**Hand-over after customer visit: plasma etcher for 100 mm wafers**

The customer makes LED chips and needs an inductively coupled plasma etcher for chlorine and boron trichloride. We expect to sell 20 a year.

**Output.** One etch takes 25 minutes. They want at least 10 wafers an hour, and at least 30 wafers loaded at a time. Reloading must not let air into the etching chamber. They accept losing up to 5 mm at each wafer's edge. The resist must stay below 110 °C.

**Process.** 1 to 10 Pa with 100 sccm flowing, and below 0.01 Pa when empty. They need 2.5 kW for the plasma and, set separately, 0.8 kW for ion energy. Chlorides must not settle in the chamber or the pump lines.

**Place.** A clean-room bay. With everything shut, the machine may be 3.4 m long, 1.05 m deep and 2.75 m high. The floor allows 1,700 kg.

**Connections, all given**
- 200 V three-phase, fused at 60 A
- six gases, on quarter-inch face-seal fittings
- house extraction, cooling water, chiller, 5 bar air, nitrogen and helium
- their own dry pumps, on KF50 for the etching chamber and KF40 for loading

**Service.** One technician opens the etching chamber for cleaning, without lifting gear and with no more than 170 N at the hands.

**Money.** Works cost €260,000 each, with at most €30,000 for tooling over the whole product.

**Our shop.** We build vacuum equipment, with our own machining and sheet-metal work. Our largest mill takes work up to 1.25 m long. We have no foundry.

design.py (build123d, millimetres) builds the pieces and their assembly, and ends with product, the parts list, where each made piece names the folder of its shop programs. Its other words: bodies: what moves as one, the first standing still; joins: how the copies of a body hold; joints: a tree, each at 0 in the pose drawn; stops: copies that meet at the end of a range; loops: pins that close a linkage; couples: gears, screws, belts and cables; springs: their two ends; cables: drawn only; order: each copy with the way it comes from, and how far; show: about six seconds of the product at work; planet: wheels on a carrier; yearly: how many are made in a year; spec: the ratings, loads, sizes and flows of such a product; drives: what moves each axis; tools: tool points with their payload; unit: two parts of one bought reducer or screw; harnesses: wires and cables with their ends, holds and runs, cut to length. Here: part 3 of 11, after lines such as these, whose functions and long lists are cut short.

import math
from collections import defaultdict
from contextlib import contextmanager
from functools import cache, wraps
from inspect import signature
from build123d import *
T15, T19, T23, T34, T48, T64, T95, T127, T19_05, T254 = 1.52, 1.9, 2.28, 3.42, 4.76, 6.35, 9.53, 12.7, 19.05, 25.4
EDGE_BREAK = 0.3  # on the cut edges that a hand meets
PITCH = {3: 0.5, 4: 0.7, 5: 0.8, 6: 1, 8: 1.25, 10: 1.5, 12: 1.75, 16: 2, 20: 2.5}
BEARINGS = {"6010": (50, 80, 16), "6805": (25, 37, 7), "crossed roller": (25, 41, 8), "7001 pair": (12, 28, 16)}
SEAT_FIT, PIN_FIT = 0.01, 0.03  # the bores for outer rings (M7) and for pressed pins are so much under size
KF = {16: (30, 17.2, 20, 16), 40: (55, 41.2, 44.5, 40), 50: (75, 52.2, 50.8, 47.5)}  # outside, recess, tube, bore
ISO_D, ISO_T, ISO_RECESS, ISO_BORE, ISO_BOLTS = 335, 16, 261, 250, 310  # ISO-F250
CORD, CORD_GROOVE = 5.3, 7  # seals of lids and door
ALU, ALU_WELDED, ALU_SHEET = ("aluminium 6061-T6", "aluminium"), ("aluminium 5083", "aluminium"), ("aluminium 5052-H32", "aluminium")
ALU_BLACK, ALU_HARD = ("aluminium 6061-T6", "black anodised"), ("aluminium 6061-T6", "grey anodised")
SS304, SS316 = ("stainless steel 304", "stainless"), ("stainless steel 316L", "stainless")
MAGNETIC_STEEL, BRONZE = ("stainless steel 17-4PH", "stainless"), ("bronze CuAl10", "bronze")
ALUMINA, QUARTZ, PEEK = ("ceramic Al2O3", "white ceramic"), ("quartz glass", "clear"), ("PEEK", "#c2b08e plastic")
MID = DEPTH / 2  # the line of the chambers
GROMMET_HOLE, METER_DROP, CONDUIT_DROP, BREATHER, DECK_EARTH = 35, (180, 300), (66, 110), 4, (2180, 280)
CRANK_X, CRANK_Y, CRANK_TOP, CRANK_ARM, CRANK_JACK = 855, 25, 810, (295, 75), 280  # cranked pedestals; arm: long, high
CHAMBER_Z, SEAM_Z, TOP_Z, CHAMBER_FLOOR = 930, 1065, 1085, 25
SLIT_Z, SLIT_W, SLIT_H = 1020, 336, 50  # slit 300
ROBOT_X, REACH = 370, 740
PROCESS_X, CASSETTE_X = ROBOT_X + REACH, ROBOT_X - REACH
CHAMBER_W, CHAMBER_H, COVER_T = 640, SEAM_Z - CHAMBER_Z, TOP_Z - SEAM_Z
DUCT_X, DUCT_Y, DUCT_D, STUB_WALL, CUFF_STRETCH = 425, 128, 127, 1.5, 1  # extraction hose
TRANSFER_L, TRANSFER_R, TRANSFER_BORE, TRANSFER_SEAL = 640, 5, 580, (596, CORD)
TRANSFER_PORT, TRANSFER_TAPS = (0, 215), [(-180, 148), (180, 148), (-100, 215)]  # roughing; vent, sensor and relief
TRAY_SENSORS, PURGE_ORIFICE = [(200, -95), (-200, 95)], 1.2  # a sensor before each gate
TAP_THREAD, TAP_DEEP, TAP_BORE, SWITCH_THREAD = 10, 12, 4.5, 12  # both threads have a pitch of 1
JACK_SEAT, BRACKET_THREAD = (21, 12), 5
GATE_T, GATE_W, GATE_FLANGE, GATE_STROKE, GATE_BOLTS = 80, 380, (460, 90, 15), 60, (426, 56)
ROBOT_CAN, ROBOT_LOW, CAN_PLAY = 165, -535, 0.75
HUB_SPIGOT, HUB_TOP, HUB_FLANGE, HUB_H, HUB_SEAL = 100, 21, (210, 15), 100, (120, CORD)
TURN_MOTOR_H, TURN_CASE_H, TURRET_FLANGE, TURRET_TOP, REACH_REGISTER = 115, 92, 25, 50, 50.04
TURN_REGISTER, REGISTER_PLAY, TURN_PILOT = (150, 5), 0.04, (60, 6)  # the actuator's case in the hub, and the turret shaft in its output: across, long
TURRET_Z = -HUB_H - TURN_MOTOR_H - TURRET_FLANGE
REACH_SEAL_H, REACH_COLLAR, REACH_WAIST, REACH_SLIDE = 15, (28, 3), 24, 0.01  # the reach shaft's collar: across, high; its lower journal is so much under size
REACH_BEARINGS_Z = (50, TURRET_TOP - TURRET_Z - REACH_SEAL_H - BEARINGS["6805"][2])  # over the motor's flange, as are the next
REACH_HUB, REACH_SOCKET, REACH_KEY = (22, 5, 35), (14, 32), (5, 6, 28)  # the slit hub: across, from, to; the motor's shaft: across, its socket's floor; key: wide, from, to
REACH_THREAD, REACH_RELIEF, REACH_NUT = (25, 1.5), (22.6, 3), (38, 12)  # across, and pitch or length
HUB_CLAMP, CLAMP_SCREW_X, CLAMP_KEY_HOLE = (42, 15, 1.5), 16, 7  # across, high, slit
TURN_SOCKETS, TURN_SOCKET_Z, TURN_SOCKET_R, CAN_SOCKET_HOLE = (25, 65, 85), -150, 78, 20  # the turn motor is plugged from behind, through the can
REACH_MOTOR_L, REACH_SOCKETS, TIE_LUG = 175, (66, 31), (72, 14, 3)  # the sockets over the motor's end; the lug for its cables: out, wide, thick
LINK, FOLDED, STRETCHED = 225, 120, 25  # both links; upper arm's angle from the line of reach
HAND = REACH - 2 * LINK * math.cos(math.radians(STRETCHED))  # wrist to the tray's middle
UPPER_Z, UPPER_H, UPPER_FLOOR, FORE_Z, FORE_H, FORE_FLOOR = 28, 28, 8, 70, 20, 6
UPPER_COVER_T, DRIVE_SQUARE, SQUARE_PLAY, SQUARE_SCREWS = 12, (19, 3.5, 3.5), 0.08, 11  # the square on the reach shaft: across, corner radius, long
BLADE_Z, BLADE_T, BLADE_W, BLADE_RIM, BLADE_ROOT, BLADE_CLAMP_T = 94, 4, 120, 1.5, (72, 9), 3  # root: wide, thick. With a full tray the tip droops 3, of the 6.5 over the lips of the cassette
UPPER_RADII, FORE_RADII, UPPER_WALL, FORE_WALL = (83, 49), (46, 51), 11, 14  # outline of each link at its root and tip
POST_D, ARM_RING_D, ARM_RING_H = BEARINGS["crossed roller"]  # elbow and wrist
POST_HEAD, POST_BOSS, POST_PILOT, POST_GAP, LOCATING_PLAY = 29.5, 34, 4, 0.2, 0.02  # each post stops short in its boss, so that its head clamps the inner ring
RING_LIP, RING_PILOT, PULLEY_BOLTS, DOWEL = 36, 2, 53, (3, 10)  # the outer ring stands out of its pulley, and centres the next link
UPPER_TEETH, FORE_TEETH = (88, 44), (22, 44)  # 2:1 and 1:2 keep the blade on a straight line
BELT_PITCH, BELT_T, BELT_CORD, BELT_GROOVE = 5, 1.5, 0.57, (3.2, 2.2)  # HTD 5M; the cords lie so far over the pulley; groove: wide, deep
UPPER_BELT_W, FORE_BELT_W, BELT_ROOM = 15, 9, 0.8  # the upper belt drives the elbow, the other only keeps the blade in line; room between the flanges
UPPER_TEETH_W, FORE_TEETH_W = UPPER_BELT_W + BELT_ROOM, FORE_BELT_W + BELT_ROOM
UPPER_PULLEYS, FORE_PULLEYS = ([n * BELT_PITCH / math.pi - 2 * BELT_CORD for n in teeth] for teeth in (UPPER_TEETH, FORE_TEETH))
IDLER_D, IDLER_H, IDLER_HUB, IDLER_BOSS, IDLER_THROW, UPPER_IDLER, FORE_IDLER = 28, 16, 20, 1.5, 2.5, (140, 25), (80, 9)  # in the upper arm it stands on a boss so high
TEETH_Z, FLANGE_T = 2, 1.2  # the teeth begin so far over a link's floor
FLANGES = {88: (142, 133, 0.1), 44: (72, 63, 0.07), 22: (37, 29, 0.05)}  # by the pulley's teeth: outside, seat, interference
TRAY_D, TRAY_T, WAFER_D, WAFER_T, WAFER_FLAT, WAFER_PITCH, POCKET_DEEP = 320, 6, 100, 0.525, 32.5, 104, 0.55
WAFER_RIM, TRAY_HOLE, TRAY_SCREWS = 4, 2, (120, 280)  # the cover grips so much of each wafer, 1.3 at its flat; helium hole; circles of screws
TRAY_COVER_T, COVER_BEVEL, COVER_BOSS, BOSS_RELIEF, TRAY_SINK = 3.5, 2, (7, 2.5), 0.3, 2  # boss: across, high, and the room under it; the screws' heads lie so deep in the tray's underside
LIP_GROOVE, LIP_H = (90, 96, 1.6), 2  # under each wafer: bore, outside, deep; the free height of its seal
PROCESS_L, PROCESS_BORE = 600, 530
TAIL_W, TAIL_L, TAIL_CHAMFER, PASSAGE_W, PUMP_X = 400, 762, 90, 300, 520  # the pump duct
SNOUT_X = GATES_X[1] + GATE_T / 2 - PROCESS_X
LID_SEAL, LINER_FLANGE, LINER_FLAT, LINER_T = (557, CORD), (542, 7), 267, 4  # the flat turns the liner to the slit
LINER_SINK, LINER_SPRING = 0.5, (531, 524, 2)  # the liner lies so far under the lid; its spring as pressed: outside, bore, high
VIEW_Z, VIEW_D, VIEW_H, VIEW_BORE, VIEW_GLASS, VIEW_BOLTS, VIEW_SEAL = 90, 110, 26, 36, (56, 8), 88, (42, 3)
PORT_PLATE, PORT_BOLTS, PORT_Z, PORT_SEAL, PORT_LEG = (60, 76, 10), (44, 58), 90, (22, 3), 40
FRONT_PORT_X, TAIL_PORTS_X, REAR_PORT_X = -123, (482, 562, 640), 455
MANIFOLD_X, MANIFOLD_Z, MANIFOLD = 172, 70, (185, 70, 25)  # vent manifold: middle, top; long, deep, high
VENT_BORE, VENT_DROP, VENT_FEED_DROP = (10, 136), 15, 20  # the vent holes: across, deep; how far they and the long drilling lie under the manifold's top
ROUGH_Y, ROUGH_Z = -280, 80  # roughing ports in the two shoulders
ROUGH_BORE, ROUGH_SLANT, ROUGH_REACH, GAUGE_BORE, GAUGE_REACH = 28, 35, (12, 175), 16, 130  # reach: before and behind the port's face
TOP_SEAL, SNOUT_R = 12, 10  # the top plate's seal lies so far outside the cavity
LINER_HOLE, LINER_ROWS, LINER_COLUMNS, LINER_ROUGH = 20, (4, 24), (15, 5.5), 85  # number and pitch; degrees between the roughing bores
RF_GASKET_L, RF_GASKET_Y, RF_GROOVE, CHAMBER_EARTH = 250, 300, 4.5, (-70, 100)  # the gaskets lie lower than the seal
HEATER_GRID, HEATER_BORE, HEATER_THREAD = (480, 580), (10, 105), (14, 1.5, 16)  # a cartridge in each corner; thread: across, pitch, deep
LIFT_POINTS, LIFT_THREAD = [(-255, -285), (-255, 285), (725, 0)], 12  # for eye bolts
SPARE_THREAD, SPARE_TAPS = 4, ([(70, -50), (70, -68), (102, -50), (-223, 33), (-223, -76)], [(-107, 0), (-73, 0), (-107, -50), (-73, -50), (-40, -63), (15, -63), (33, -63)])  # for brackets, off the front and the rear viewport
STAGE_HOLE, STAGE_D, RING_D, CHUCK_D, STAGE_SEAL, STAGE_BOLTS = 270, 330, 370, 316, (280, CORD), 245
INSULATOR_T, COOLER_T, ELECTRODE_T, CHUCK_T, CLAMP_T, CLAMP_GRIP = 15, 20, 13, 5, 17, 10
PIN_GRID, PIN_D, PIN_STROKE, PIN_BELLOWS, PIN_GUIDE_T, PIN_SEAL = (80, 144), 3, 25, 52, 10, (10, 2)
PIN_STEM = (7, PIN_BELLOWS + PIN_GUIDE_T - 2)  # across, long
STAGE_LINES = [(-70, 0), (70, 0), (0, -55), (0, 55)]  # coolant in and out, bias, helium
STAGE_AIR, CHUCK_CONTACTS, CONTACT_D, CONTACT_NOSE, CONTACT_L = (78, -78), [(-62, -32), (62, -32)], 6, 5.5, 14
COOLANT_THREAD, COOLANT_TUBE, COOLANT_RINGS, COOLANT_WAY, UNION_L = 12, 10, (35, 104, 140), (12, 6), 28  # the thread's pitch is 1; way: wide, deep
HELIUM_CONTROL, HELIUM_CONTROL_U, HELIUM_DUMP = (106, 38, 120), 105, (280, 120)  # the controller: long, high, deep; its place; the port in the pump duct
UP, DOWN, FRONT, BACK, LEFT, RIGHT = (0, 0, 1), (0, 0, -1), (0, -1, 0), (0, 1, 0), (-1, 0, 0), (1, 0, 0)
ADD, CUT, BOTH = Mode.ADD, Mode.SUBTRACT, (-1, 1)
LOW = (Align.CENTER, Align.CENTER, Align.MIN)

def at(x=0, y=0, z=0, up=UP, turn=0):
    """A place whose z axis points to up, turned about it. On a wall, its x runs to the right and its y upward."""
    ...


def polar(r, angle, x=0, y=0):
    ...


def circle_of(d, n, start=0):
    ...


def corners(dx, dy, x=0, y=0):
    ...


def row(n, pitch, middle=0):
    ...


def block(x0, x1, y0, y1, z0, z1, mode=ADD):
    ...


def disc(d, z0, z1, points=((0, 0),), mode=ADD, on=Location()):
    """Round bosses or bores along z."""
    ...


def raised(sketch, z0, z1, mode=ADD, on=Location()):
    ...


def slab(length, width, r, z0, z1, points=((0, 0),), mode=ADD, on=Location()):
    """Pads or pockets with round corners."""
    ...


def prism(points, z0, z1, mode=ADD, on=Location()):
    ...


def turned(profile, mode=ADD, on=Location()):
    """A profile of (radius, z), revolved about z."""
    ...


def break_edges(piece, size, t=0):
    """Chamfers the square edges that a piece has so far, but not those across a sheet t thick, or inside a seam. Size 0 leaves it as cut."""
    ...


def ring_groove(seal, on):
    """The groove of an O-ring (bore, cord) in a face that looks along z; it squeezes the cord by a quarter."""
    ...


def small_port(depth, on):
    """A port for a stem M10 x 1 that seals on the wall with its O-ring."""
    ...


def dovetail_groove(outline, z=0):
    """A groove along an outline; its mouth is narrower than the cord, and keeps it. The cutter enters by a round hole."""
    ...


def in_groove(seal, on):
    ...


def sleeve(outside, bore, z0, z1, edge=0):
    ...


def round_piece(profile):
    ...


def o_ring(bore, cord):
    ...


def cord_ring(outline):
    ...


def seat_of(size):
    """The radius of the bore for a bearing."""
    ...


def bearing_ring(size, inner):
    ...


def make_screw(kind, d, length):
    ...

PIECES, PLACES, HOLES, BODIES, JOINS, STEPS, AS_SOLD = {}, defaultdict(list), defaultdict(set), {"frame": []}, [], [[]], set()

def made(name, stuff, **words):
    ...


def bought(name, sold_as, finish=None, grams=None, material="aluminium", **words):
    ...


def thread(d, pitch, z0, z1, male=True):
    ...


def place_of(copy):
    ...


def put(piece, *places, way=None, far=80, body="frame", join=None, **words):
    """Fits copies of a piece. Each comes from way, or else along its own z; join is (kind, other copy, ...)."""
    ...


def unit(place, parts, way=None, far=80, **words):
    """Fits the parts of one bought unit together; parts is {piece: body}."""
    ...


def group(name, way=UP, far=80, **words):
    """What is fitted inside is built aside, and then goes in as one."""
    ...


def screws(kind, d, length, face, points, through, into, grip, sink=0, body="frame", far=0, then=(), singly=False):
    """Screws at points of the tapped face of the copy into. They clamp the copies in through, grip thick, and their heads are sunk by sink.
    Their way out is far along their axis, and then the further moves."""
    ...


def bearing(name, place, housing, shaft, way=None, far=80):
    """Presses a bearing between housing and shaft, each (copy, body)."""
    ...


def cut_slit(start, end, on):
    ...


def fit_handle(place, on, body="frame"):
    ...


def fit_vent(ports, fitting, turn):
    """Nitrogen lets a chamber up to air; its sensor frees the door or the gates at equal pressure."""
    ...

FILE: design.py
@bought("Reach bearing outer ring", "BEARING 6805")
def make_reach_bearing_outer_ring():
    return bearing_ring("6805", False)


@bought("Reach bearing inner ring", "BEARING 6805")
def make_reach_bearing_inner_ring():
    return bearing_ring("6805", True)


ARM_BEARING = "crossed roller bearing 25 x 41 x 8, stainless 440C, preloaded, with PFPE vacuum grease"  # it bears 65 N m, and carries 7 at the wrist and 13 at the elbow


def roller_ring(inner):
    """The rollers are drawn as one ridge on the inner ring, in the vee of the outer"""
    bore, outside, width = BEARINGS["crossed roller"]
    seat, track, vee = (bore if inner else outside) / 2, (bore + 0.32 * (outside - bore)) / 2 + 0.03 * (not inner), 2
    return round_piece([(seat, 0), (track, 0), (track, width / 2 - vee), (track + vee, width / 2), (track, width / 2 + vee), (track, width), (seat, width)])


@bought("Arm bearing outer ring", ARM_BEARING, "stainless", 33, "stainless steel 440C")
def make_arm_bearing_outer_ring():
    return roller_ring(False)


@bought("Arm bearing inner ring", ARM_BEARING, "stainless", 14, "stainless steel 440C")
def make_arm_bearing_inner_ring():
    return roller_ring(True)


@bought("Turret seal", "magnetic fluid seal cartridge 50 x 80, flange 98, with O-ring", "stainless", 360, "stainless steel 304")
def make_turret_seal():
    """Its rim holds down the outer ring of the upper bearing."""
    return round_piece([(25.1, -9), (36, -9), (36, -10), (39.98, -10), (39.98, 0), (49, 0), (49, 4), (25.1, 4)])


@bought("Reach seal", "magnetic fluid seal cartridge 25 x 37 x 15, with O-ring", "stainless", 56, "stainless steel 304")
def make_reach_seal():
    """Its rim reaches past the shaft's collar, and holds down the outer ring of the upper bearing."""
    return round_piece([(12.6, -11), (17, -11), (17, -REACH_SEAL_H), (18.48, -REACH_SEAL_H), (18.48, 0), (12.6, 0)])


TURN_MOTOR = "hollow-shaft servo actuator 150, 200 W, strain wave 100 to 1, 45 N m, with encoder, limit switches and three M12 sockets"


@bought("Turn motor case", TURN_MOTOR, "black paint", 5200)
def make_turn_motor_case():
    r = TURN_REGISTER[0] / 2
    with BuildPart() as case:
        turned([(40.1, 4), (36, 4), (36, 0), (r, 0), (r, 12), (60, 12), (60, TURN_CASE_H - 0.1), (40.1, TURN_CASE_H - 0.1)])
        for angle in TURN_SOCKETS:
            disc(18, 55, TURN_SOCKET_R, on=Rot(0, 0, -angle) * at(z=-TURN_SOCKET_Z - HUB_H, up=RIGHT))
    return case.part


@bought("Turn motor output", TURN_MOTOR, "steel", 1600, "steel C45")
def make_turn_motor_output():
    bore = TURN_PILOT[0] / 2
    return round_piece([(bore, 5), (40, 5), (40, TURN_CASE_H), (59, TURN_CASE_H), (59, TURN_MOTOR_H), (bore, TURN_MOTOR_H)])


REACH_MOTOR = "servo gear motor 60 flange, 200 W, planetary 50 to 1, 25 N m, keyed shaft 14, with encoder, two M12 sockets and a cable lug"

def servo_case(length):
    """A 60 mm servo: flange on z = 0, shaft along +z."""
    with BuildPart() as case:
        slab(60, 60, 4, 17 - length, 0)
        slab(56, 56, 4, -length, 17 - length)  # encoder cover
        disc(11, -length, -7.5, circle_of(70, 4, 45), CUT)
        disc(50, 0, 3)
        for z in REACH_SOCKETS:
            block(-9, 9, 25, 39, z - length - 9, z - length + 9)  # sockets
        block(-TIE_LUG[1] / 2, TIE_LUG[1] / 2, -TIE_LUG[0], 0, -length, TIE_LUG[2] - length)
        disc(14.2, -80, 3, mode=CUT)
    return case.part


@bought("Reach motor case", REACH_MOTOR, "black paint", 1900)
def make_reach_motor_case():
    return servo_case(REACH_MOTOR_L)


@bought("Reach motor shaft", REACH_MOTOR, "steel", 125, "steel C45")
def make_reach_motor_shaft():
    with BuildPart() as shaft:
        disc(REACH_SOCKET[0], -75, 30)
        block(0, REACH_SOCKET[0] / 2 + 2, -REACH_KEY[0] / 2, REACH_KEY[0] / 2, *REACH_KEY[1:])  # key DIN 6885, 5 x 5
    return shaft.part


CLAMP_SCREW = at(CLAMP_SCREW_X, -HUB_CLAMP[2] / 2, REACH_HUB[1] + HUB_CLAMP[1] / 2, BACK)


@bought("Hub clamp", "one-piece clamp collar 22 x 42 x 15, for a screw M6", "blackened steel", 105, "steel C45")
def make_hub_clamp():
    (across, high, slit), ring = HUB_CLAMP, sleeve(HUB_CLAMP[0], REACH_HUB[0], 0, HUB_CLAMP[1])
    with BuildPart() as clamp:
        add(ring)
        block(0, across, -slit / 2, slit / 2, 0, high, CUT)
    return clamp.part


@bought("Reach nut", "self-locking slotted bearing nut M25 x 1.5, 38 x 12, face 28.5", "blackened steel", 42, "steel C45", threads=thread(*REACH_THREAD, 0, REACH_NUT[1], False))
def make_reach_nut():
    bore, r, high = REACH_THREAD[0] / 2, REACH_NUT[0] / 2, REACH_NUT[1]
    with BuildPart() as nut:
        turned([(bore, 0), (14.25, 0), (14.25, 1), (r, 3), (r, high), (bore, high)])
        with PolarLocations(r, 4):
            Box(4, 5, high, align=LOW, mode=CUT)  # for a pronged socket
    return nut.part


def turret_shaft_blank():
    top, seat, shoulder, register = TURRET_TOP - TURRET_Z, seat_of("6805"), -HUB_H - TURRET_Z, REACH_REGISTER / 2
    (lower, upper), wide, pilot, neck = REACH_BEARINGS_Z, BEARINGS["6805"][2], (TURN_PILOT[0] - LOCATING_PLAY) / 2, TURRET_FLANGE + TURN_PILOT[1]
    return round_piece([(register, 0), (59, 0), (59, TURRET_FLANGE), (pilot, TURRET_FLANGE), (pilot, neck), (29, neck + 3), (29, shoulder), (25, shoulder), (25, top - 0.5), (24.5, top),
                        (seat, top), (seat, upper), (17, upper), (17, lower + wide), (seat, lower + wide), (seat, lower - 1), (24, lower - 2), (24, TURRET_FLANGE - 2), (register, TURRET_FLANGE - 2)])


@made("Turret shaft", MAGNETIC_STEEL)
def make_turret_shaft():
    """Both shafts close the magnetic circuits of their seals. Its pilot, ground with the journal, centres the output of the turn actuator."""
    blank = turret_shaft_blank()
    with BuildPart() as shaft:
        add(blank)
        disc(CLAMP_KEY_HOLE, 0, TURN_PILOT[0], mode=CUT, on=CLAMP_SCREW)  # a key reaches the hub clamp's screw when the arm is folded
    return shaft.part


def reach_shaft_blank():
    """Its collar stands on the upper bearing and sets the arm's height; the lower bearing slides on, and the nut takes the play out of both."""
    (hub, low, step), (collar, high), (lower, upper), (bore, _, wide) = REACH_HUB, REACH_COLLAR, REACH_BEARINGS_Z, BEARINGS["6805"]
    top, socket, r, slide, waist = UPPER_Z + UPPER_H + DRIVE_SQUARE[2] - TURRET_Z, (REACH_SOCKET[0] + LOCATING_PLAY) / 2, bore / 2, (bore - REACH_SLIDE) / 2, REACH_WAIST / 2
    relief, run_out, seat = REACH_RELIEF[0] / 2, lower + 0.5 - REACH_RELIEF[1], upper + wide
    return round_piece([(socket + 0.5, low), (hub / 2, low), (hub / 2, step), (r, step + 1.5), (r, run_out), (relief, run_out), (relief, lower + 0.5), (slide, lower + 0.5), (slide, lower + wide + 1),
                        (waist, lower + wide + 4), (waist, upper - 4), (r, upper - 1), (r, seat), (collar / 2, seat), (collar / 2, seat + high), (r, seat + high), (r, top - 5), (r - 0.3, top - 4), (r - 0.3, top),
                        (0, top), (0, REACH_SOCKET[1]), (socket, REACH_SOCKET[1]), (socket, low + 0.5)])


@made("Reach shaft", MAGNETIC_STEEL, threads=thread(*REACH_THREAD, REACH_HUB[2], REACH_BEARINGS_Z[0] + 0.5 - REACH_RELIEF[1]))
def make_reach_shaft():
    """Its square centres and drives the arm, which is screwed down on the square's end. The slot across its hub takes the motor's key, and lets the clamp close the hub without play."""
    (across, corner, long), blank, cover, half = DRIVE_SQUARE, reach_shaft_blank(), UPPER_Z + UPPER_H - TURRET_Z, (REACH_KEY[0] + LOCATING_PLAY) / 2
    with BuildPart() as shaft:
        add(blank)
        with BuildSketch(Plane.XY.offset(cover + long)):
            Circle(across)
            RectangleRounded(across, across, corner, rotation=FOLDED, mode=CUT)
        extrude(amount=-long - POST_GAP, mode=CUT)
        block(-REACH_HUB[0], REACH_HUB[0], -half, half, 0, REACH_KEY[2] + 1, CUT)
    return shaft.part


SHOULDER_TEETH_Z, SHOULDER_WEB = UPPER_Z + UPPER_FLOOR + TEETH_Z - TURRET_TOP, 3
SHOULDER_TOP = SHOULDER_TEETH_Z + UPPER_TEETH_W + FLANGE_T


@made("Shoulder pulley", ALU)
def make_shoulder_pulley():
    """It is screwed on the turret shaft, and shuts in the seal of the reach shaft."""
    r, low, seat = UPPER_PULLEYS[0] / 2, SHOULDER_TEETH_Z, FLANGES[UPPER_TEETH[0]][1] / 2
    return toothed(round_piece([(25.02, low - FLANGE_T), (seat, low - FLANGE_T), (seat, low), (r, low), (r, low + UPPER_TEETH_W), (seat, low + UPPER_TEETH_W), (seat, SHOULDER_TOP),
                                (14, SHOULDER_TOP), (14, 0), (25.02, 0)]), UPPER_PULLEYS[0], UPPER_TEETH[0], low, UPPER_TEETH_W)


def belt_flange(d, teeth):
    """It is warmed, and pressed on its seat up to the ends of the teeth. Its belt side, on z = 0, flares and leads the belt in."""
    outside, seat, tight = FLANGES[teeth]
    r, bore = outside / 2, (seat - tight) / 2
    return round_piece([(bore, 0), (math.floor(d) / 2, 0), (r, 0.3), (r, FLANGE_T), (bore, FLANGE_T)])


@made("Shoulder flange", ALU)
def make_shoulder_flange():
    return belt_flange(UPPER_PULLEYS[0], UPPER_TEETH[0])


@made("Pulley flange", ALU)
def make_pulley_flange():
    return belt_flange(UPPER_PULLEYS[1], UPPER_TEETH[1])


@made("Post flange", ALU)
def make_post_flange():
    return belt_flange(FORE_PULLEYS[0], FORE_TEETH[0])


def link_outline(radii, grow=0):
    """Two circles a link apart and their tangents."""
    a, b = (r + grow for r in radii)
    lean = math.degrees(math.acos((a - b) / LINK))
    with BuildSketch() as outline:
        with BuildLine():
            ThreePointArc(polar(a, lean), (-a, 0), polar(a, -lean))
            Line(polar(a, -lean), polar(b, -lean, LINK))
            ThreePointArc(polar(b, -lean, LINK), (LINK + b, 0), polar(b, lean, LINK))
            Line(polar(b, lean, LINK), polar(a, lean))
        make_face()
    return outline.sketch


def link_screws(radii, wall):
    a, b = (r - wall / 2 for r in radii)
    return [(0, a), (0, -a), (LINK, b), (LINK, -b), (-a, 0), (LINK + b, 0)]


DOWEL_AT = polar(PULLEY_BOLTS / 2, 135)
ELBOW_RING_Z, WRIST_RING_Z = (rise + RING_PILOT - ARM_RING_H for rise in (FORE_Z - UPPER_Z, BLADE_Z - FORE_Z))  # over each link's underside


def ring_seat(t, bore=RING_LIP):
    """Where a link or the blade sits on its pulley."""
    disc(bore, 0, t, mode=CUT)
    disc(ARM_RING_D + LOCATING_PLAY, 0, RING_PILOT, mode=CUT)
    disc(DOWEL[0] + LOCATING_PLAY, 0, t, [DOWEL_AT], CUT)


def link(radii, wall, high, floor, boss):
    tip = [(LINK, 0)]
    raised(link_outline(radii), 0, high)
    raised(link_outline(radii, -wall), floor, high, CUT)
    disc(POST_BOSS, 0, boss - 1, tip)
    disc(POST_HEAD, 0, boss, tip)
    disc(POST_D + LOCATING_PLAY, boss - POST_PILOT, boss, tip, CUT)


@made("Upper arm", ALU)
def make_upper_arm():
    with BuildPart() as arm:
        link(UPPER_RADII, UPPER_WALL, UPPER_H, UPPER_FLOOR, UPPER_H)
        disc(IDLER_HUB + 2 * IDLER_THROW, 0, UPPER_FLOOR + IDLER_BOSS, [polar(IDLER_THROW, 0, *UPPER_IDLER)])
        disc(BEARINGS["6010"][0] + 4, 0, UPPER_FLOOR, mode=CUT)
    return arm.part


@made("Forearm", ALU)
def make_forearm():
    """It lifts off over the head of the elbow post, to change the upper belt."""
    with BuildPart() as arm:
        link(FORE_RADII, FORE_WALL, FORE_H, FORE_FLOOR, WRIST_RING_Z)
        ring_seat(FORE_FLOOR, FLANGES[FORE_TEETH[0]][0] + 0.5)
    return arm.part


def link_cover(radii, t, pulley):
    with BuildPart() as cover:
        raised(link_outline(radii), 0, t)
        disc(round(pulley + 3), 0, t, [(LINK, 0)], CUT)
    return cover.part


@made("Upper arm cover", ALU)
def make_upper_arm_cover():
    """The arm hangs on it."""
    (across, corner, long), flat = DRIVE_SQUARE, link_cover(UPPER_RADII, UPPER_COVER_T, UPPER_PULLEYS[1])
    with BuildPart() as cover:
        add(flat)
        slab(across + SQUARE_PLAY, across + SQUARE_PLAY, corner - 0.5, 0, long, mode=CUT)
        disc(IDLER_HUB + 2, 0, UPPER_COVER_T, [UPPER_IDLER], CUT)  # the belt is tensioned through it, and the link is pumped out
    return cover.part


@made("Forearm cover", ALU_SHEET)
def make_forearm_cover():
    flat = link_cover(FORE_RADII, T15, FORE_PULLEYS[1])
    with BuildPart() as cover:
        add(flat)
        disc(IDLER_D + 2 * IDLER_THROW + 1, 0, T15, [polar(IDLER_THROW, 0, *FORE_IDLER)], CUT)  # the idler stands through it
    return cover.part


def belt_grooves(d, teeth):
    """The middles of the round grooves of a pulley."""
    wide, deep = BELT_GROOVE
    return circle_of(d - 2 * deep + wide, teeth)


def toothed(blank, d, teeth, low, wide):
    with BuildPart() as pulley:
        add(blank)
        disc(BELT_GROOVE[0], low, low + wide, belt_grooves(d, teeth), CUT)  # HTD 5M; the teeth's tips are not rounded
    return pulley.part


def arm_post(spacer, head):
    """Its screws draw its head, on z = 0, down on the bearing's inner ring."""
    r, low = POST_D / 2, POST_GAP - POST_PILOT - spacer - ARM_RING_H
    return round_piece([(0, low), (r - 0.5, low), (r, low + 0.5), (r, 0), (head[0][0], 0), *head, (0, head[-1][1])])


POST_TEETH_Z = FORE_FLOOR + TEETH_Z - RING_PILOT
ELBOW_HEAD, WRIST_HEAD = POST_TEETH_Z + FORE_TEETH_W + FLANGE_T, 3


@made("Elbow post", SS304)
def make_elbow_post():
    """Its head is the standing pulley of the forearm's belt."""
    low, high, r, seat = POST_TEETH_Z, POST_TEETH_Z + FORE_TEETH_W, FORE_PULLEYS[0] / 2, FLANGES[FORE_TEETH[0]][1] / 2
    head = [(seat - 0.25, low - FLANGE_T - 1), (seat, low - FLANGE_T), (seat, low), (r, low), (r, high), (seat, high), (seat, ELBOW_HEAD)]
    return toothed(arm_post(ELBOW_RING_Z - UPPER_H, head), FORE_PULLEYS[0], FORE_TEETH[0], low, FORE_TEETH_W)


@made("Elbow spacer", SS304)
def make_elbow_spacer():
    return sleeve(POST_HEAD, POST_D + 0.1, 0, ELBOW_RING_Z - UPPER_H)


@made("Wrist post", SS304)
def make_wrist_post():
    return arm_post(0, [(POST_HEAD / 2, WRIST_HEAD)])


ELBOW_PULLEY = (UPPER_PULLEYS[1], UPPER_TEETH[1], FORE_Z - UPPER_Z - UPPER_FLOOR - TEETH_Z)  # across, teeth, high
WRIST_PULLEY = (FORE_PULLEYS[1], FORE_TEETH[1], BLADE_Z - FORE_Z - FORE_FLOOR - TEETH_Z)


def arm_pulley_blank(d, teeth, high):
    """The bearing's outer ring is clamped between its lip and the next link."""
    r, seat, lip, spigot = d / 2, (ARM_RING_D + LOCATING_PLAY) / 2, high + RING_PILOT - ARM_RING_H, FLANGES[teeth][1] / 2
    return round_piece([(RING_LIP / 2, -FLANGE_T), (spigot, -FLANGE_T), (spigot, 0), (r, 0), (r, high), (seat, high), (seat, lip), (RING_LIP / 2, lip)])


def arm_pulley(d, teeth, high, wide):
    """The belt runs between its flange and the ends of its grooves."""
    wheel = toothed(arm_pulley_blank(d, teeth, high), d, teeth, 0, wide)
    with BuildPart() as pulley:
        add(wheel)
        disc(DOWEL[0] - PIN_FIT, high - DOWEL[1] / 2 - 1, high, [DOWEL_AT], CUT)
    return pulley.part


@bought("Arm dowel", "ISO2338 3x10")
def make_arm_dowel():
    return sleeve(DOWEL[0], 0, 0, DOWEL[1])  # stainless


@made("Elbow pulley", ALU)
def make_elbow_pulley():
    return arm_pulley(*ELBOW_PULLEY, UPPER_TEETH_W)


@made("Wrist pulley", ALU)
def make_wrist_pulley():
    return arm_pulley(*WRIST_PULLEY, FORE_TEETH_W)


def belt_outline(pulleys, idler, grow):
    """Round both pulleys, and bent in by the idler on its back."""
    (a, b), c, (x, y) = (d / 2 + grow for d in pulleys), IDLER_D / 2 + BELT_T - grow, idler
    lean = math.degrees(math.acos((a - b) / LINK))
    first = math.degrees(math.atan2(y, x) + math.acos((a + c) / math.hypot(x, y)))
    second = math.degrees(math.atan2(y, x - LINK) - math.acos((b + c) / math.hypot(x - LINK, y)))
    with BuildSketch() as outline:
        with BuildLine():
            ThreePointArc(polar(a, first), (-a, 0), polar(a, -lean))
            Line(polar(a, -lean), polar(b, -lean, LINK))
            ThreePointArc(polar(b, -lean, LINK), (LINK + b, 0), polar(b, second, LINK))
            Line(polar(b, second, LINK), polar(-c, second, x, y))
            ThreePointArc(*[polar(-c, angle, x, y) for angle in (second, (first + second) / 2, first)])
            Line(polar(-c, first, x, y), polar(a, first))
        make_face()
    return outline.sketch


def belt(pulleys, idler, wide):
    with BuildPart() as band:
        raised(belt_outline(pulleys, idler, BELT_T), 0, wide)
        raised(belt_outline(pulleys, idler, 0), 0, wide, CUT)
    return band.part  # its teeth lie in the pulleys' grooves; only its back is drawn


@bought("Upper belt", "timing belt HTD 800-5M-15, fluoroelastomer with glass cords, baked out for vacuum", "black rubber", 56, "rubber FKM", flexible=True)
def make_upper_belt():
    return belt(UPPER_PULLEYS, UPPER_IDLER, UPPER_BELT_W)


@bought("Forearm belt", "timing belt HTD 625-5M-9, fluoroelastomer with glass cords, baked out for vacuum", "black rubber", 26, "rubber FKM", flexible=True)
def make_forearm_belt():
    return belt(FORE_PULLEYS, FORE_IDLER, FORE_BELT_W)


@bought("Belt idler", "tension roller 28 x 16 on an eccentric hub, with vacuum grease", "stainless", 62, "stainless steel 304")
def make_belt_idler():
    """Its hub is turned about the screw with a pin key, and clamped."""
    with BuildPart() as idler:
        disc(IDLER_HUB, 0, IDLER_H)
        disc(IDLER_D, 0.5, IDLER_H)
        disc(2.5, IDLER_H - 5, IDLER_H, [(-6.5, 0)], CUT)
    return idler.part  # the roller runs on ball bearings and is drawn in one with its hub


@made("Blade", ALUMINA)
def make_blade():
    half, root, tip = BLADE_W / 2, BLADE_ROOT[0] / 2, HAND + TRAY_D / 2 + 6
    with BuildPart() as blade:
        with BuildSketch() as outline:
            Polygon((-root, -root), (60, -root), (150, -half), (tip, -half), (tip, -25), (HAND - 60, -25), (HAND - 60, 25), (tip, 25), (tip, half), (150, half), (60, root), (-root, root), align=None)
            fillet(outline.vertices(), 8)
        extrude(amount=BLADE_ROOT[1])
        block(HAND - TRAY_D / 2 - 10, tip, -half, half, BLADE_T + BLADE_RIM, BLADE_ROOT[1], CUT)
        turned([(0, 0), (TRAY_D / 2 + 0.5, 0), (TRAY_D / 2 + 0.5 + BLADE_RIM, BLADE_RIM), (0, BLADE_RIM)], CUT, at(HAND, 0, BLADE_T))  # its slope centres the tray
        ring_seat(BLADE_ROOT[1])
    return blade.part


@made("Blade clamp", ALU)
def make_blade_clamp():
    """It spreads the screws' load on the ceramic."""
    return sleeve(BLADE_ROOT[0] - 4, RING_LIP, 0, BLADE_CLAMP_T)


POCKETS = [(0, 0)] + circle_of(2 * WAFER_PITCH, 6)
COVER_BOSSES = [point for d in TRAY_SCREWS for point in circle_of(d, 6, 30)]


@made("Tray", ALU_HARD)
def make_tray():
    """However it is turned, its holes lie over the chuck's grooves and lead helium behind each wafer. Its underside is left bare."""
    bore, outside, deep = LIP_GROOVE
    with BuildPart() as tray:
        disc(TRAY_D, 0, TRAY_T)
        disc(WAFER_D + 0.8, TRAY_T - POCKET_DEEP, TRAY_T, POCKETS, CUT)  # wafer pocket 100
        with BuildSketch(Plane.XY.offset(TRAY_T - POCKET_DEEP)):
            with Locations(*POCKETS):
                Circle(outside / 2)
                Circle(bore / 2, mode=CUT)
        extrude(amount=-deep, mode=CUT)
        disc(TRAY_HOLE, 0, TRAY_T, POCKETS, CUT)
        disc(COVER_BOSS[0] + 0.3, TRAY_T - COVER_BOSS[1] - BOSS_RELIEF, TRAY_T, COVER_BOSSES, CUT)
    return tray.part


@bought("Wafer seal", "wafer lip seal 90 x 96 x 2, FKM, 0.1 N/mm when pressed by 0.4", "black rubber", 1.6, "rubber FKM")
def make_wafer_seal():
    """It goes in with each wafer. Its lip, drawn free, lies inside the wafer's flat and under the cover's edge, and the helium presses it tighter."""
    bore, outside, lip = LIP_GROOVE[0] / 2, LIP_GROOVE[1] / 2, WAFER_D / 2 - WAFER_RIM
    return round_piece([(bore, 0), (outside, 0), (outside, 0.9), (lip + 0.2, LIP_H), (lip - 0.2, LIP_H - 0.5), (lip + 0.8, 0.8), (bore, 0.8)])


@made("Tray cover", ALU_HARD)
def make_tray_cover():
    """It seats on the tray, located by its bosses, and holds the wafers down on their seals. Its threads are blind, so that its top is unbroken."""
    r, top = WAFER_D / 2 - WAFER_RIM, TRAY_COVER_T
    with BuildPart() as cover:
        disc(TRAY_D - 2, 0, top)
        disc(COVER_BOSS[0], -COVER_BOSS[1], 0, COVER_BOSSES)
        for x, y in POCKETS:
            turned([(0, 0), (r, 0), (r, top - COVER_BEVEL), (r + COVER_BEVEL, top), (0, top)], CUT, at(x, y))
    return cover.part


@bought("Tray screw M3x5", "sealing button head screw M3 x 5, stainless, with an FKM O-ring under its head", "stainless", 0.4, "stainless steel 316", threads=thread(3, PITCH[3], -5, 0))
def make_tray_screw():
    """It goes in from below, where the chuck hides it from the plasma; its seal keeps the helium in."""
    return make_screw("Button", 3, 5)


@bought("Wafer", "wafer 100", "grey steel", 9.5, "crystal silicon", prop=True)
def make_wafer():
    with BuildPart() as wafer:
        disc(WAFER_D, 0, WAFER_T)
        block(math.sqrt(WAFER_D ** 2 - WAFER_FLAT ** 2) / 2, WAFER_D, -WAFER_D, WAFER_D, 0, WAFER_T, CUT)
    return wafer.part


@made("Robot can", SS304)
def make_robot_can():
    tube = sleeve(ROBOT_CAN, ROBOT_CAN - 2 * STUB_WALL, 0, -ROBOT_LOW - 30)
    with BuildPart() as can:
        add(tube)
        for angle in TURN_SOCKETS:
            disc(CAN_SOCKET_HOLE, 0, ROBOT_CAN, mode=CUT, on=Rot(0, 0, angle) * at(z=TURN_SOCKET_Z - ROBOT_LOW, up=RIGHT))
    return can.part


@made("Can floor", SS304)
def make_can_floor():
    with BuildPart() as floor:
        disc(ROBOT_CAN, -T19, 0)
        disc(GROMMET_HOLE, -T19, 0, mode=CUT)
        disc(8, -T19, 0, circle_of(120, 12), CUT)  # air for the motors
    return floor.part


ROBOT = at(ROBOT_X, MID, CHAMBER_Z)
UPPER_ARM = ROBOT * at(z=UPPER_Z, turn=FOLDED)
FOREARM = UPPER_ARM * at(LINK, 0, FORE_Z - UPPER_Z, turn=-2 * FOLDED)
BLADE = FOREARM * at(LINK, 0, BLADE_Z - FORE_Z, turn=FOLDED)


def lay_belt(piece, arm, floor, body):
    """It lies on the lower flanges of both pulleys, and the standing one has an upper flange too."""
    put(piece, place_of(arm) * Pos(0, 0, floor + TEETH_Z + BELT_ROOM / 2), body=body, in_place="wound")  # it is endless, and is laid over its pulleys slack


def fit_idler(arm, floor, idler, body):
    seat = place_of(arm) * Pos(*idler, floor)
    screws("Button", 4, 12, seat, [(IDLER_THROW, 0)], [put("Belt idler", seat, body=body)], arm, 6, IDLER_H - 6, body)


def fit_arm_pulley(name, link_above, high, bodies):
    """The pulley under the next link, with its flange, bearing and dowel."""
    with group(name.lower() + " pulley"):
        pulley = put(name + " pulley", link_above * Pos(0, 0, -high), body=bodies[1])
        put("Pulley flange", place_of(pulley) * at(up=DOWN), body=bodies[1], join=("press", pulley))
        put("Arm dowel", link_above * Pos(*DOWEL_AT, -DOWEL[1] / 2), body=bodies[1], join=("press", pulley))
        unit(link_above * Pos(0, 0, RING_PILOT - ARM_RING_H), {"Arm bearing outer ring": bodies[1], "Arm bearing inner ring": bodies[0]})
    return pulley

def build_transfer_chamber():
    """For service the arm comes off from above; the drive then drops 65 with its can, of the 103 over the deck, and leaves where the robot controller stood.
    The reach motor comes off by its four screws and the hub clamp, with seals and bearings left in place."""
    chamber = put("Transfer chamber", ROBOT)
    under, turret_end = ROBOT * at(up=DOWN), ROBOT * at(z=TURRET_Z)
    hub, turret, reach = ("Robot hub-1", "frame"), ("Turret shaft-1", "turret"), ("Reach shaft-1", "upper arm")
    with group("robot drive", DOWN, 120):
        put("Robot hub", ROBOT)
        put("Robot hub seal", in_groove(HUB_SEAL, ROBOT))
        bearing("Turret bearing", ROBOT * at(z=-5), hub, turret)
        bearing("Turret bearing", ROBOT * at(z=-HUB_H), hub, turret, DOWN)
        seat = ROBOT * at(z=-HUB_H, up=DOWN)
        case, output = unit(seat, {"Turn motor case": "frame", "Turn motor output": "turret"})
        put("Turret shaft", turret_end, way=DOWN, far=300, body="turret")
        screws("Cap", 5, 35, seat * Pos(0, 0, TURN_MOTOR_H), circle_of(104, 6), [turret[0]], output, TURRET_FLANGE, body="turret")
        screws("Cap", 6, 22, seat, circle_of(136, 4, 45), [case], hub[0], 12, far=130)  # tightened last, while the shaft is turned
        seat = ROBOT * at(z=HUB_TOP)
        screws("Button", 3, 10, seat, circle_of(90, 3), [put("Turret seal", seat)], hub[0], 4)
        lower, upper = (turret_end * Pos(0, 0, z) for z in REACH_BEARINGS_Z)
        with group("reach shaft", UP, 320):  # it is pushed home by the outer ring of its bearing
            put("Reach shaft", turret_end, body="upper arm")
            bearing("Reach bearing", upper, turret, reach, DOWN, 300)
        rings = unit(lower, {"Reach bearing outer ring": "turret", "Reach bearing inner ring": "upper arm"}, DOWN)
        JOINS.append([rings[0], turret[0], "press"])
        put("Reach nut", lower * at(up=DOWN), body="upper arm")
        put("Reach seal", ROBOT * at(z=TURRET_TOP), body="turret")
        with group("hub clamp", DOWN):
            clamp = put("Hub clamp", turret_end * Pos(0, 0, REACH_HUB[1]), body="upper arm", join=("clamp", reach[0]))
            screws("Cap", 6, 16, turret_end * CLAMP_SCREW, [(0, 0)], [clamp], clamp, 6.5, 14, "upper arm")  # drawn tight once the motor is on
        motor, stub = unit(turret_end, {"Reach motor case": "turret", "Reach motor shaft": "upper arm"}, DOWN)
        JOINS.append([reach[0], stub, "clamp"])
        screws("Cap", 5, 20, turret_end * at(up=DOWN), circle_of(70, 4, 45), [motor], turret[0], 7.5, body="turret")
    screws("Cap", 8, 30, under, circle_of(188, 4, 45), [hub[0]], chamber, HUB_FLANGE[1])
    with group("robot can", DOWN, 400):
        can = put("Robot can", ROBOT * at(z=ROBOT_LOW))
        put("Grommet", place_of(can), way=DOWN, join=("snap", put("Can floor", place_of(can), way=DOWN, join=("weld", can))))
    for angle in (90, 210, 330):
        screws("Button", 4, 8, ROBOT * Rot(0, 0, angle) * at(ROBOT_CAN / 2 - STUB_WALL - CAN_PLAY, 0, -50, RIGHT), [(0, 0)], [can], hub[0], STUB_WALL + CAN_PLAY)

    arm = put("Upper arm", UPPER_ARM, body="upper arm", far=120)
    put("Elbow spacer", UPPER_ARM * Pos(LINK, 0, UPPER_H), body="upper arm")
    pulley = fit_arm_pulley("Elbow", FOREARM, ELBOW_PULLEY[2], ("upper arm", "forearm"))
    with group("elbow post"):
        post, floor = put("Elbow post", UPPER_ARM * Pos(LINK, 0, ELBOW_RING_Z + ARM_RING_H), body="upper arm"), UPPER_H - POST_PILOT
        put("Post flange", *[place_of(post) * side for side in (at(z=POST_TEETH_Z, up=DOWN), at(z=POST_TEETH_Z + FORE_TEETH_W))], body="upper arm", join=("press", post))
    screws("Cap", 5, 35, UPPER_ARM * Pos(LINK, 0, floor), circle_of(12, 2), [post], arm, 24, ELBOW_RING_Z + ARM_RING_H + ELBOW_HEAD - floor - 24, "upper arm")
    seat = ROBOT * at(z=TURRET_TOP)
    with group("shoulder pulley", far=120):  # it takes its belt in with it
        shoulder = put("Shoulder pulley", seat, body="turret")
        put("Shoulder flange", seat * at(z=SHOULDER_TEETH_Z, up=DOWN), seat * at(z=SHOULDER_TEETH_Z + UPPER_TEETH_W), body="turret", join=("press", shoulder))
        lay_belt("Upper belt", arm, UPPER_FLOOR, "upper arm")
    screws("Button", 3, 10, seat, circle_of(43.5, 3), [shoulder], turret[0], SHOULDER_WEB, SHOULDER_TOP - SHOULDER_WEB, "turret")
    fit_idler(arm, UPPER_FLOOR + IDLER_BOSS, UPPER_IDLER, "upper arm")
    top = UPPER_ARM * Pos(0, 0, UPPER_H)
    cover = put("Upper arm cover", top, body="upper arm")
    screws("Cap", 4, 20, top, link_screws(UPPER_RADII, UPPER_WALL), [cover], arm, UPPER_COVER_T - 4, 4, "upper arm")
    screws("Cap", 4, 20, top * Pos(0, 0, DRIVE_SQUARE[2]), corners(SQUARE_SCREWS, SQUARE_SCREWS), [cover], reach[0], UPPER_COVER_T - DRIVE_SQUARE[2] - 3.5, 3.5, "upper arm")
    arm = put("Forearm", FOREARM, body="forearm")
    screws("Cap", 4, 20, FOREARM, circle_of(PULLEY_BOLTS, 4), [arm], pulley, FORE_FLOOR, body="forearm")
    pulley = fit_arm_pulley("Wrist", BLADE, WRIST_PULLEY[2], ("forearm", "hand"))
    post = put("Wrist post", FOREARM * Pos(LINK, 0, WRIST_RING_Z + ARM_RING_H), body="forearm")
    screws("Cap", 6, 22, FOREARM * Pos(LINK, 0, WRIST_RING_Z - POST_PILOT), [(0, 0)], [post], arm, POST_PILOT + ARM_RING_H + WRIST_HEAD - 6, 6, "forearm")
    lay_belt("Forearm belt", arm, FORE_FLOOR, "forearm")
    fit_idler(arm, FORE_FLOOR, FORE_IDLER, "forearm")
    top = FOREARM * Pos(0, 0, FORE_H)
    screws("Button", 3, 10, top, link_screws(FORE_RADII, FORE_WALL)[:4], [put("Forearm cover", top, body="forearm")], arm, T15, body="forearm")
    blade = put("Blade", BLADE, body="hand")
    clamp = put("Blade clamp", BLADE * Pos(0, 0, BLADE_ROOT[1]), body="hand")
    screws("Cap", 4, 20, BLADE, circle_of(PULLEY_BOLTS, 4), [clamp, blade], pulley, BLADE_ROOT[1] + BLADE_CLAMP_T, body="hand")
    seat = BLADE * Pos(HAND, 0, BLADE_T)
    with group("loaded tray"):
        tray, pockets = put("Tray", seat, body="hand", join=("rests", blade)), [seat * Pos(x, y, TRAY_T - POCKET_DEEP) for x, y in POCKETS]
        put("Wafer seal", *[pocket * Pos(0, 0, -LIP_GROOVE[2]) for pocket in pockets], body="hand")
        put("Wafer", *pockets, body="hand", join=("rests", tray))
        cover, boss = put("Tray cover", seat * Pos(0, 0, TRAY_T), body="hand"), TRAY_T - COVER_BOSS[1]
        screws("Tray", 3, 5, seat * at(z=boss, up=DOWN), COVER_BOSSES, [tray], cover, boss - TRAY_SINK, TRAY_SINK, "hand")

    hang_load_line(fit_angle_valve(ROBOT * at(*TRANSFER_PORT, up=DOWN, turn=-90), chamber))
    fit_vent([ROBOT * at(x, y, up=DOWN, turn=-90) for x, y in TRANSFER_TAPS], "Swivel tee", 0)
    put("Tray sensor", *[ROBOT * at(x, y, up=DOWN) for x, y in TRAY_SENSORS], far=20)
    rim = ROBOT * at(z=CHAMBER_H)
    put("Transfer lid seal", in_groove(TRANSFER_SEAL, rim))
    lid = put("Transfer lid", rim)
    screws("Cap", 8, 30, rim, corners(540, 540), [lid], chamber, COVER_T - 9, 9)
    for x in row(2, 360):
        fit_handle(rim * Pos(x, 200, COVER_T), lid)


# ======================================================================== process chamber and stage
def cavity(grow=0):
    """The plan of the round chamber and the passage to the pump."""
    with BuildSketch() as plan:
        Circle(PROCESS_BORE / 2 + grow)
        with Locations((PUMP_X / 2, 0)):
            SlotCenterToCenter(PUMP_X, PASSAGE_W + 2 * grow)
        fillet(plan.vertices().filter_by_position(Axis.X, 100, PROCESS_BORE / 2), 60 - grow)
    return plan.sketch


def chamber_plan(snout=False):
    """The snout is the seat of the gate."""
    x, y, tail, gate = PROCESS_L / 2, CHAMBER_W / 2, TAIL_W / 2, GATE_FLANGE[0] / 2
    half = [(SNOUT_X, gate), (-x, gate)] * snout + [(-x, y), (x, y), (x, tail), (TAIL_L - TAIL_CHAMFER, tail), (TAIL_L, tail - TAIL_CHAMFER)]
    with BuildSketch() as plan:
        Polygon(*[(a, -b) for a, b in half], *half[::-1], align=None)
        fillet([v for v in plan.vertices() if abs(v.X - x) + abs(abs(v.Y) - tail) < 1], 20)
        if snout:
            fillet([v for v in plan.vertices() if abs(v.X + x) + abs(abs(v.Y) - gate) < 1], SNOUT_R)
    return plan.sketch


PROCESS = at(PROCESS_X, MID, CHAMBER_Z)
VIEWPORTS = [at(0, -CHAMBER_W / 2, VIEW_Z, FRONT), at(0, CHAMBER_W / 2, VIEW_Z, BACK)]
GAUGE_PORTS = [at(FRONT_PORT_X, -CHAMBER_W / 2, PORT_Z, FRONT, 180), *[at(x, -TAIL_W / 2, PORT_Z, FRONT) for x in TAIL_PORTS_X], at(REAR_PORT_X, TAIL_W / 2, PORT_Z, BACK)]
ROUGH_PORTS = [at(s * PROCESS_L / 2, ROUGH_Y, ROUGH_Z, (s, 0, 0)) for s in BOTH]
ROUGH_BORES = [port * Rot(0, -ROUGH_SLANT * s, 0) for s, port in zip(BOTH, ROUGH_PORTS)]
MANIFOLD_SEATS = [(-62, 0), (10, -5), (74, -12)]  # switch, valve, filter
VENT_PORTS = [at(MANIFOLD_X + x, -CHAMBER_W / 2, MANIFOLD_Z - VENT_DROP, FRONT) for x, _ in MANIFOLD_SEATS[:2]]
JACK_SEATS = [(CRANK_X - PROCESS_X, s * (MID - CRANK_JACK)) for s in BOTH]
PINS, WALL_HEATERS = corners(*PIN_GRID), corners(*HEATER_GRID)


@made("Process chamber", ALU)
def make_process_chamber():
    """All that the plasma and its exhaust touch is hard anodised, as is the top plate; outside faces, seal faces and earth lands are masked."""
    with BuildPart() as chamber:
        raised(chamber_plan(snout=True), 0, CHAMBER_H)
        break_edges(chamber, EDGE_BREAK)
        raised(cavity(TOP_SEAL + CORD_GROOVE / 2) - cavity(TOP_SEAL - CORD_GROOVE / 2), CHAMBER_H - 0.75 * CORD, CHAMBER_H, CUT)
        raised(cavity(), CHAMBER_FLOOR, CHAMBER_H, CUT)
        cut_slit(SNOUT_X, 0, at(z=SLIT_Z - CHAMBER_Z, up=RIGHT))
        disc(STAGE_HOLE, 0, CHAMBER_FLOOR, mode=CUT)
        ring_groove(STAGE_SEAL, at(z=CHAMBER_FLOOR))
        disc(ISO_BORE, 0, CHAMBER_FLOOR, [(PUMP_X, 0)], CUT)
        disc(ISO_RECESS, 0, 4.5, [(PUMP_X, 0)], CUT)  # ISO-F250
        for port in VIEWPORTS:
            disc(VIEW_BORE, -70, 0, mode=CUT, on=port)
            ring_groove(VIEW_SEAL, port)
        for port in GAUGE_PORTS:
            disc(GAUGE_BORE, -GAUGE_REACH, 0, mode=CUT, on=port)
        for port, bore in zip(ROUGH_PORTS, ROUGH_BORES):
            disc(KF[40][1], -2.5, 0, mode=CUT, on=port)  # KF40 port
            disc(ROUGH_BORE, ROUGH_REACH[0], -ROUGH_REACH[1], mode=CUT, on=bore)
        for port in VENT_PORTS:
            disc(VENT_BORE[0], -VENT_BORE[1], 0, mode=CUT, on=port)
        disc(JACK_SEAT[0], 0, JACK_SEAT[1], JACK_SEATS, CUT)
        disc(HEATER_BORE[0], 0, HEATER_BORE[1], WALL_HEATERS, CUT)
        disc(HEATER_THREAD[0], 0, HEATER_THREAD[2], WALL_HEATERS, CUT)
        small_port(CHAMBER_FLOOR, at(*HELIUM_DUMP, up=DOWN))
        for port, points in zip(VIEWPORTS, SPARE_TAPS):
            disc(SPARE_THREAD, -2 * SPARE_THREAD, 0, points, CUT, port)
    return chamber.part


@bought("Wall heater", "cartridge heater 10 x 100 with nipple M14 x 1.5, 200 V 250 W, with thermocouple and thermal fuse", "stainless", 65, "stainless steel 304", threads=thread(*HEATER_THREAD[:2], -10, 0))
def make_wall_heater():
    with BuildPart() as heater:
        disc(HEATER_BORE[0] - 0.05, -100, 0)
        disc(HEATER_THREAD[0], -10, 0)
        prism(circle_of(22, 6), 0, 5)
        disc(9, 5, 16)  # sleeve of the leads
    return heater.part  # it keeps the walls at 80 C, so that no chlorides settle


@bought("Top plate seal", "vulcanised O-ring cord 5.3, FKM, 2465 long", "black rubber", 99, "rubber FKM")
def make_top_plate_seal():
    return cord_ring(cavity(TOP_SEAL))  # it is stretched 1% in its groove


def liner_flange(play=0):
    with BuildSketch() as plan:
        Circle(LINER_FLANGE[0] / 2 + play)
        split(bisect_by=Plane.YZ.offset(LINER_FLAT + play / 2), keep=Keep.BOTTOM)
    return plan.sketch


@made("Top plate", ALU)
def make_top_plate():
    with BuildPart() as top:
        raised(chamber_plan(), 0, COVER_T)
        disc(PROCESS_BORE, 0, COVER_T, mode=CUT)
        raised(liner_flange(0.5), COVER_T - LINER_FLANGE[1], COVER_T, CUT)
        disc(LIFT_THREAD, 0, COVER_T, LIFT_POINTS, CUT)
        with BuildSketch(mode=Mode.PRIVATE) as seal:
            Circle(sum(LID_SEAL) / 2)
        dovetail_groove(seal.sketch, COVER_T)
        slab(RF_GASKET_L + 6, CORD_GROOVE, 3, COVER_T - RF_GROOVE, COVER_T, [(0, s * RF_GASKET_Y) for s in BOTH], CUT)
    return top.part


@bought("RF gasket", "shielding cord 5.3 x 250, silicone filled with silvered aluminium", "grey rubber", 11, "silicone")
def make_rf_gasket():
    return sleeve(CORD, 0, -RF_GASKET_L / 2, RF_GASKET_L / 2)  # the return from the lid to the chamber


@bought("Lid seal", "ORING 557x5.3")
def make_lid_seal():
    return o_ring(*LID_SEAL)


LINER_HOLES = [Rot(0, 0, angle) * at(PROCESS_BORE / 2, 0, z, RIGHT) for angle in row(*LINER_COLUMNS) + row(2, LINER_ROUGH, -90) for z in row(*LINER_ROWS, ROUGH_Z)]  # to the pumps


def liner_section():
    r, top, low = PROCESS_BORE / 2 - 1, TOP_Z - CHAMBER_Z, CHAMBER_FLOOR + 3
    return [(r - LINER_T, low), (r, low), (r, top - LINER_FLANGE[1]), (LINER_FLANGE[0] / 2, top - LINER_FLANGE[1]), (LINER_FLANGE[0] / 2, top - LINER_SINK), (r - LINER_T, top - LINER_SINK)]


def liner_spring_section():
    (outside, bore, high), top = LINER_SPRING, TOP_Z - CHAMBER_Z
    return [(bore / 2, top - high), (outside / 2, top - high), (outside / 2, top), (bore / 2, top)]


@bought("Liner spring", "spiral strip RF gasket 2.6, nickel alloy C-22, ring 1657 long, 1.2 N/mm at 2.0", "stainless", 14, "nickel alloy C-22")
def make_liner_spring():
    """It is drawn pressed by the lid. With 2 kN it holds the liner's flange down, which carries the bias current and the heat to the top plate."""
    return round_piece(liner_spring_section())


@made("Liner", ALU_HARD)
def make_liner():  # the groove and the underside of its flange are left bare, and earth it
    with BuildPart() as liner:
        turned(liner_section())
        turned(liner_spring_section(), CUT)
        split(bisect_by=Plane.YZ.offset(LINER_FLAT), keep=Keep.BOTTOM)
        cut_slit(-PROCESS_BORE, 0, at(z=SLIT_Z - CHAMBER_Z, up=RIGHT))
        disc(VIEW_BORE, -PROCESS_BORE, PROCESS_BORE, mode=CUT, on=at(z=VIEW_Z, up=FRONT))
        with Locations(*LINER_HOLES):
            Cylinder(LINER_HOLE / 2, 4 * LINER_T, mode=CUT)
    return liner.part


@made("Stage insulator", ALUMINA)
def make_stage_insulator():
    return sleeve(RING_D, STAGE_HOLE, 0, INSULATOR_T)


@bought("Stage seal", "ORING 280x5.3")
def make_stage_seal():
    return o_ring(*STAGE_SEAL)


def stage_holes(t):
    """For the lift pins, the helium and the chuck's contacts."""
    disc(PIN_STEM[0] + 1, 0, t, PINS, CUT)
    disc(PIN_D + 1, 0, t, STAGE_LINES[3:], CUT)
    disc(CONTACT_D + 0.2, 0, t, CHUCK_CONTACTS, CUT)


@made("Cooling base", ALU_HARD)
def make_cooling_base():
    (wide, deep), (inner, _, outer) = COOLANT_WAY, COOLANT_RINGS
    with BuildPart() as base:
        disc(STAGE_D, 0, COOLER_T)
        ring_groove(STAGE_SEAL, at(up=DOWN))
        with BuildSketch(Plane.XY.offset(COOLER_T)):
            for r in COOLANT_RINGS[::-1]:  # coolant runs both ways round three rings, from one header to the other
                Circle(r + wide / 2)
                Circle(r - wide / 2, mode=CUT)
            with GridLocations(inner + outer, 0, 2, 1):
                SlotOverall(outer - inner + wide - 2, wide + 2)
        extrude(amount=-deep, mode=CUT)
        disc(COOLANT_THREAD, 0, COOLER_T, STAGE_LINES[:2], CUT)
        disc(TAP_THREAD, 0, TAP_DEEP, STAGE_LINES[3:] + CHUCK_CONTACTS, CUT)
        stage_holes(COOLER_T)
    return base.part
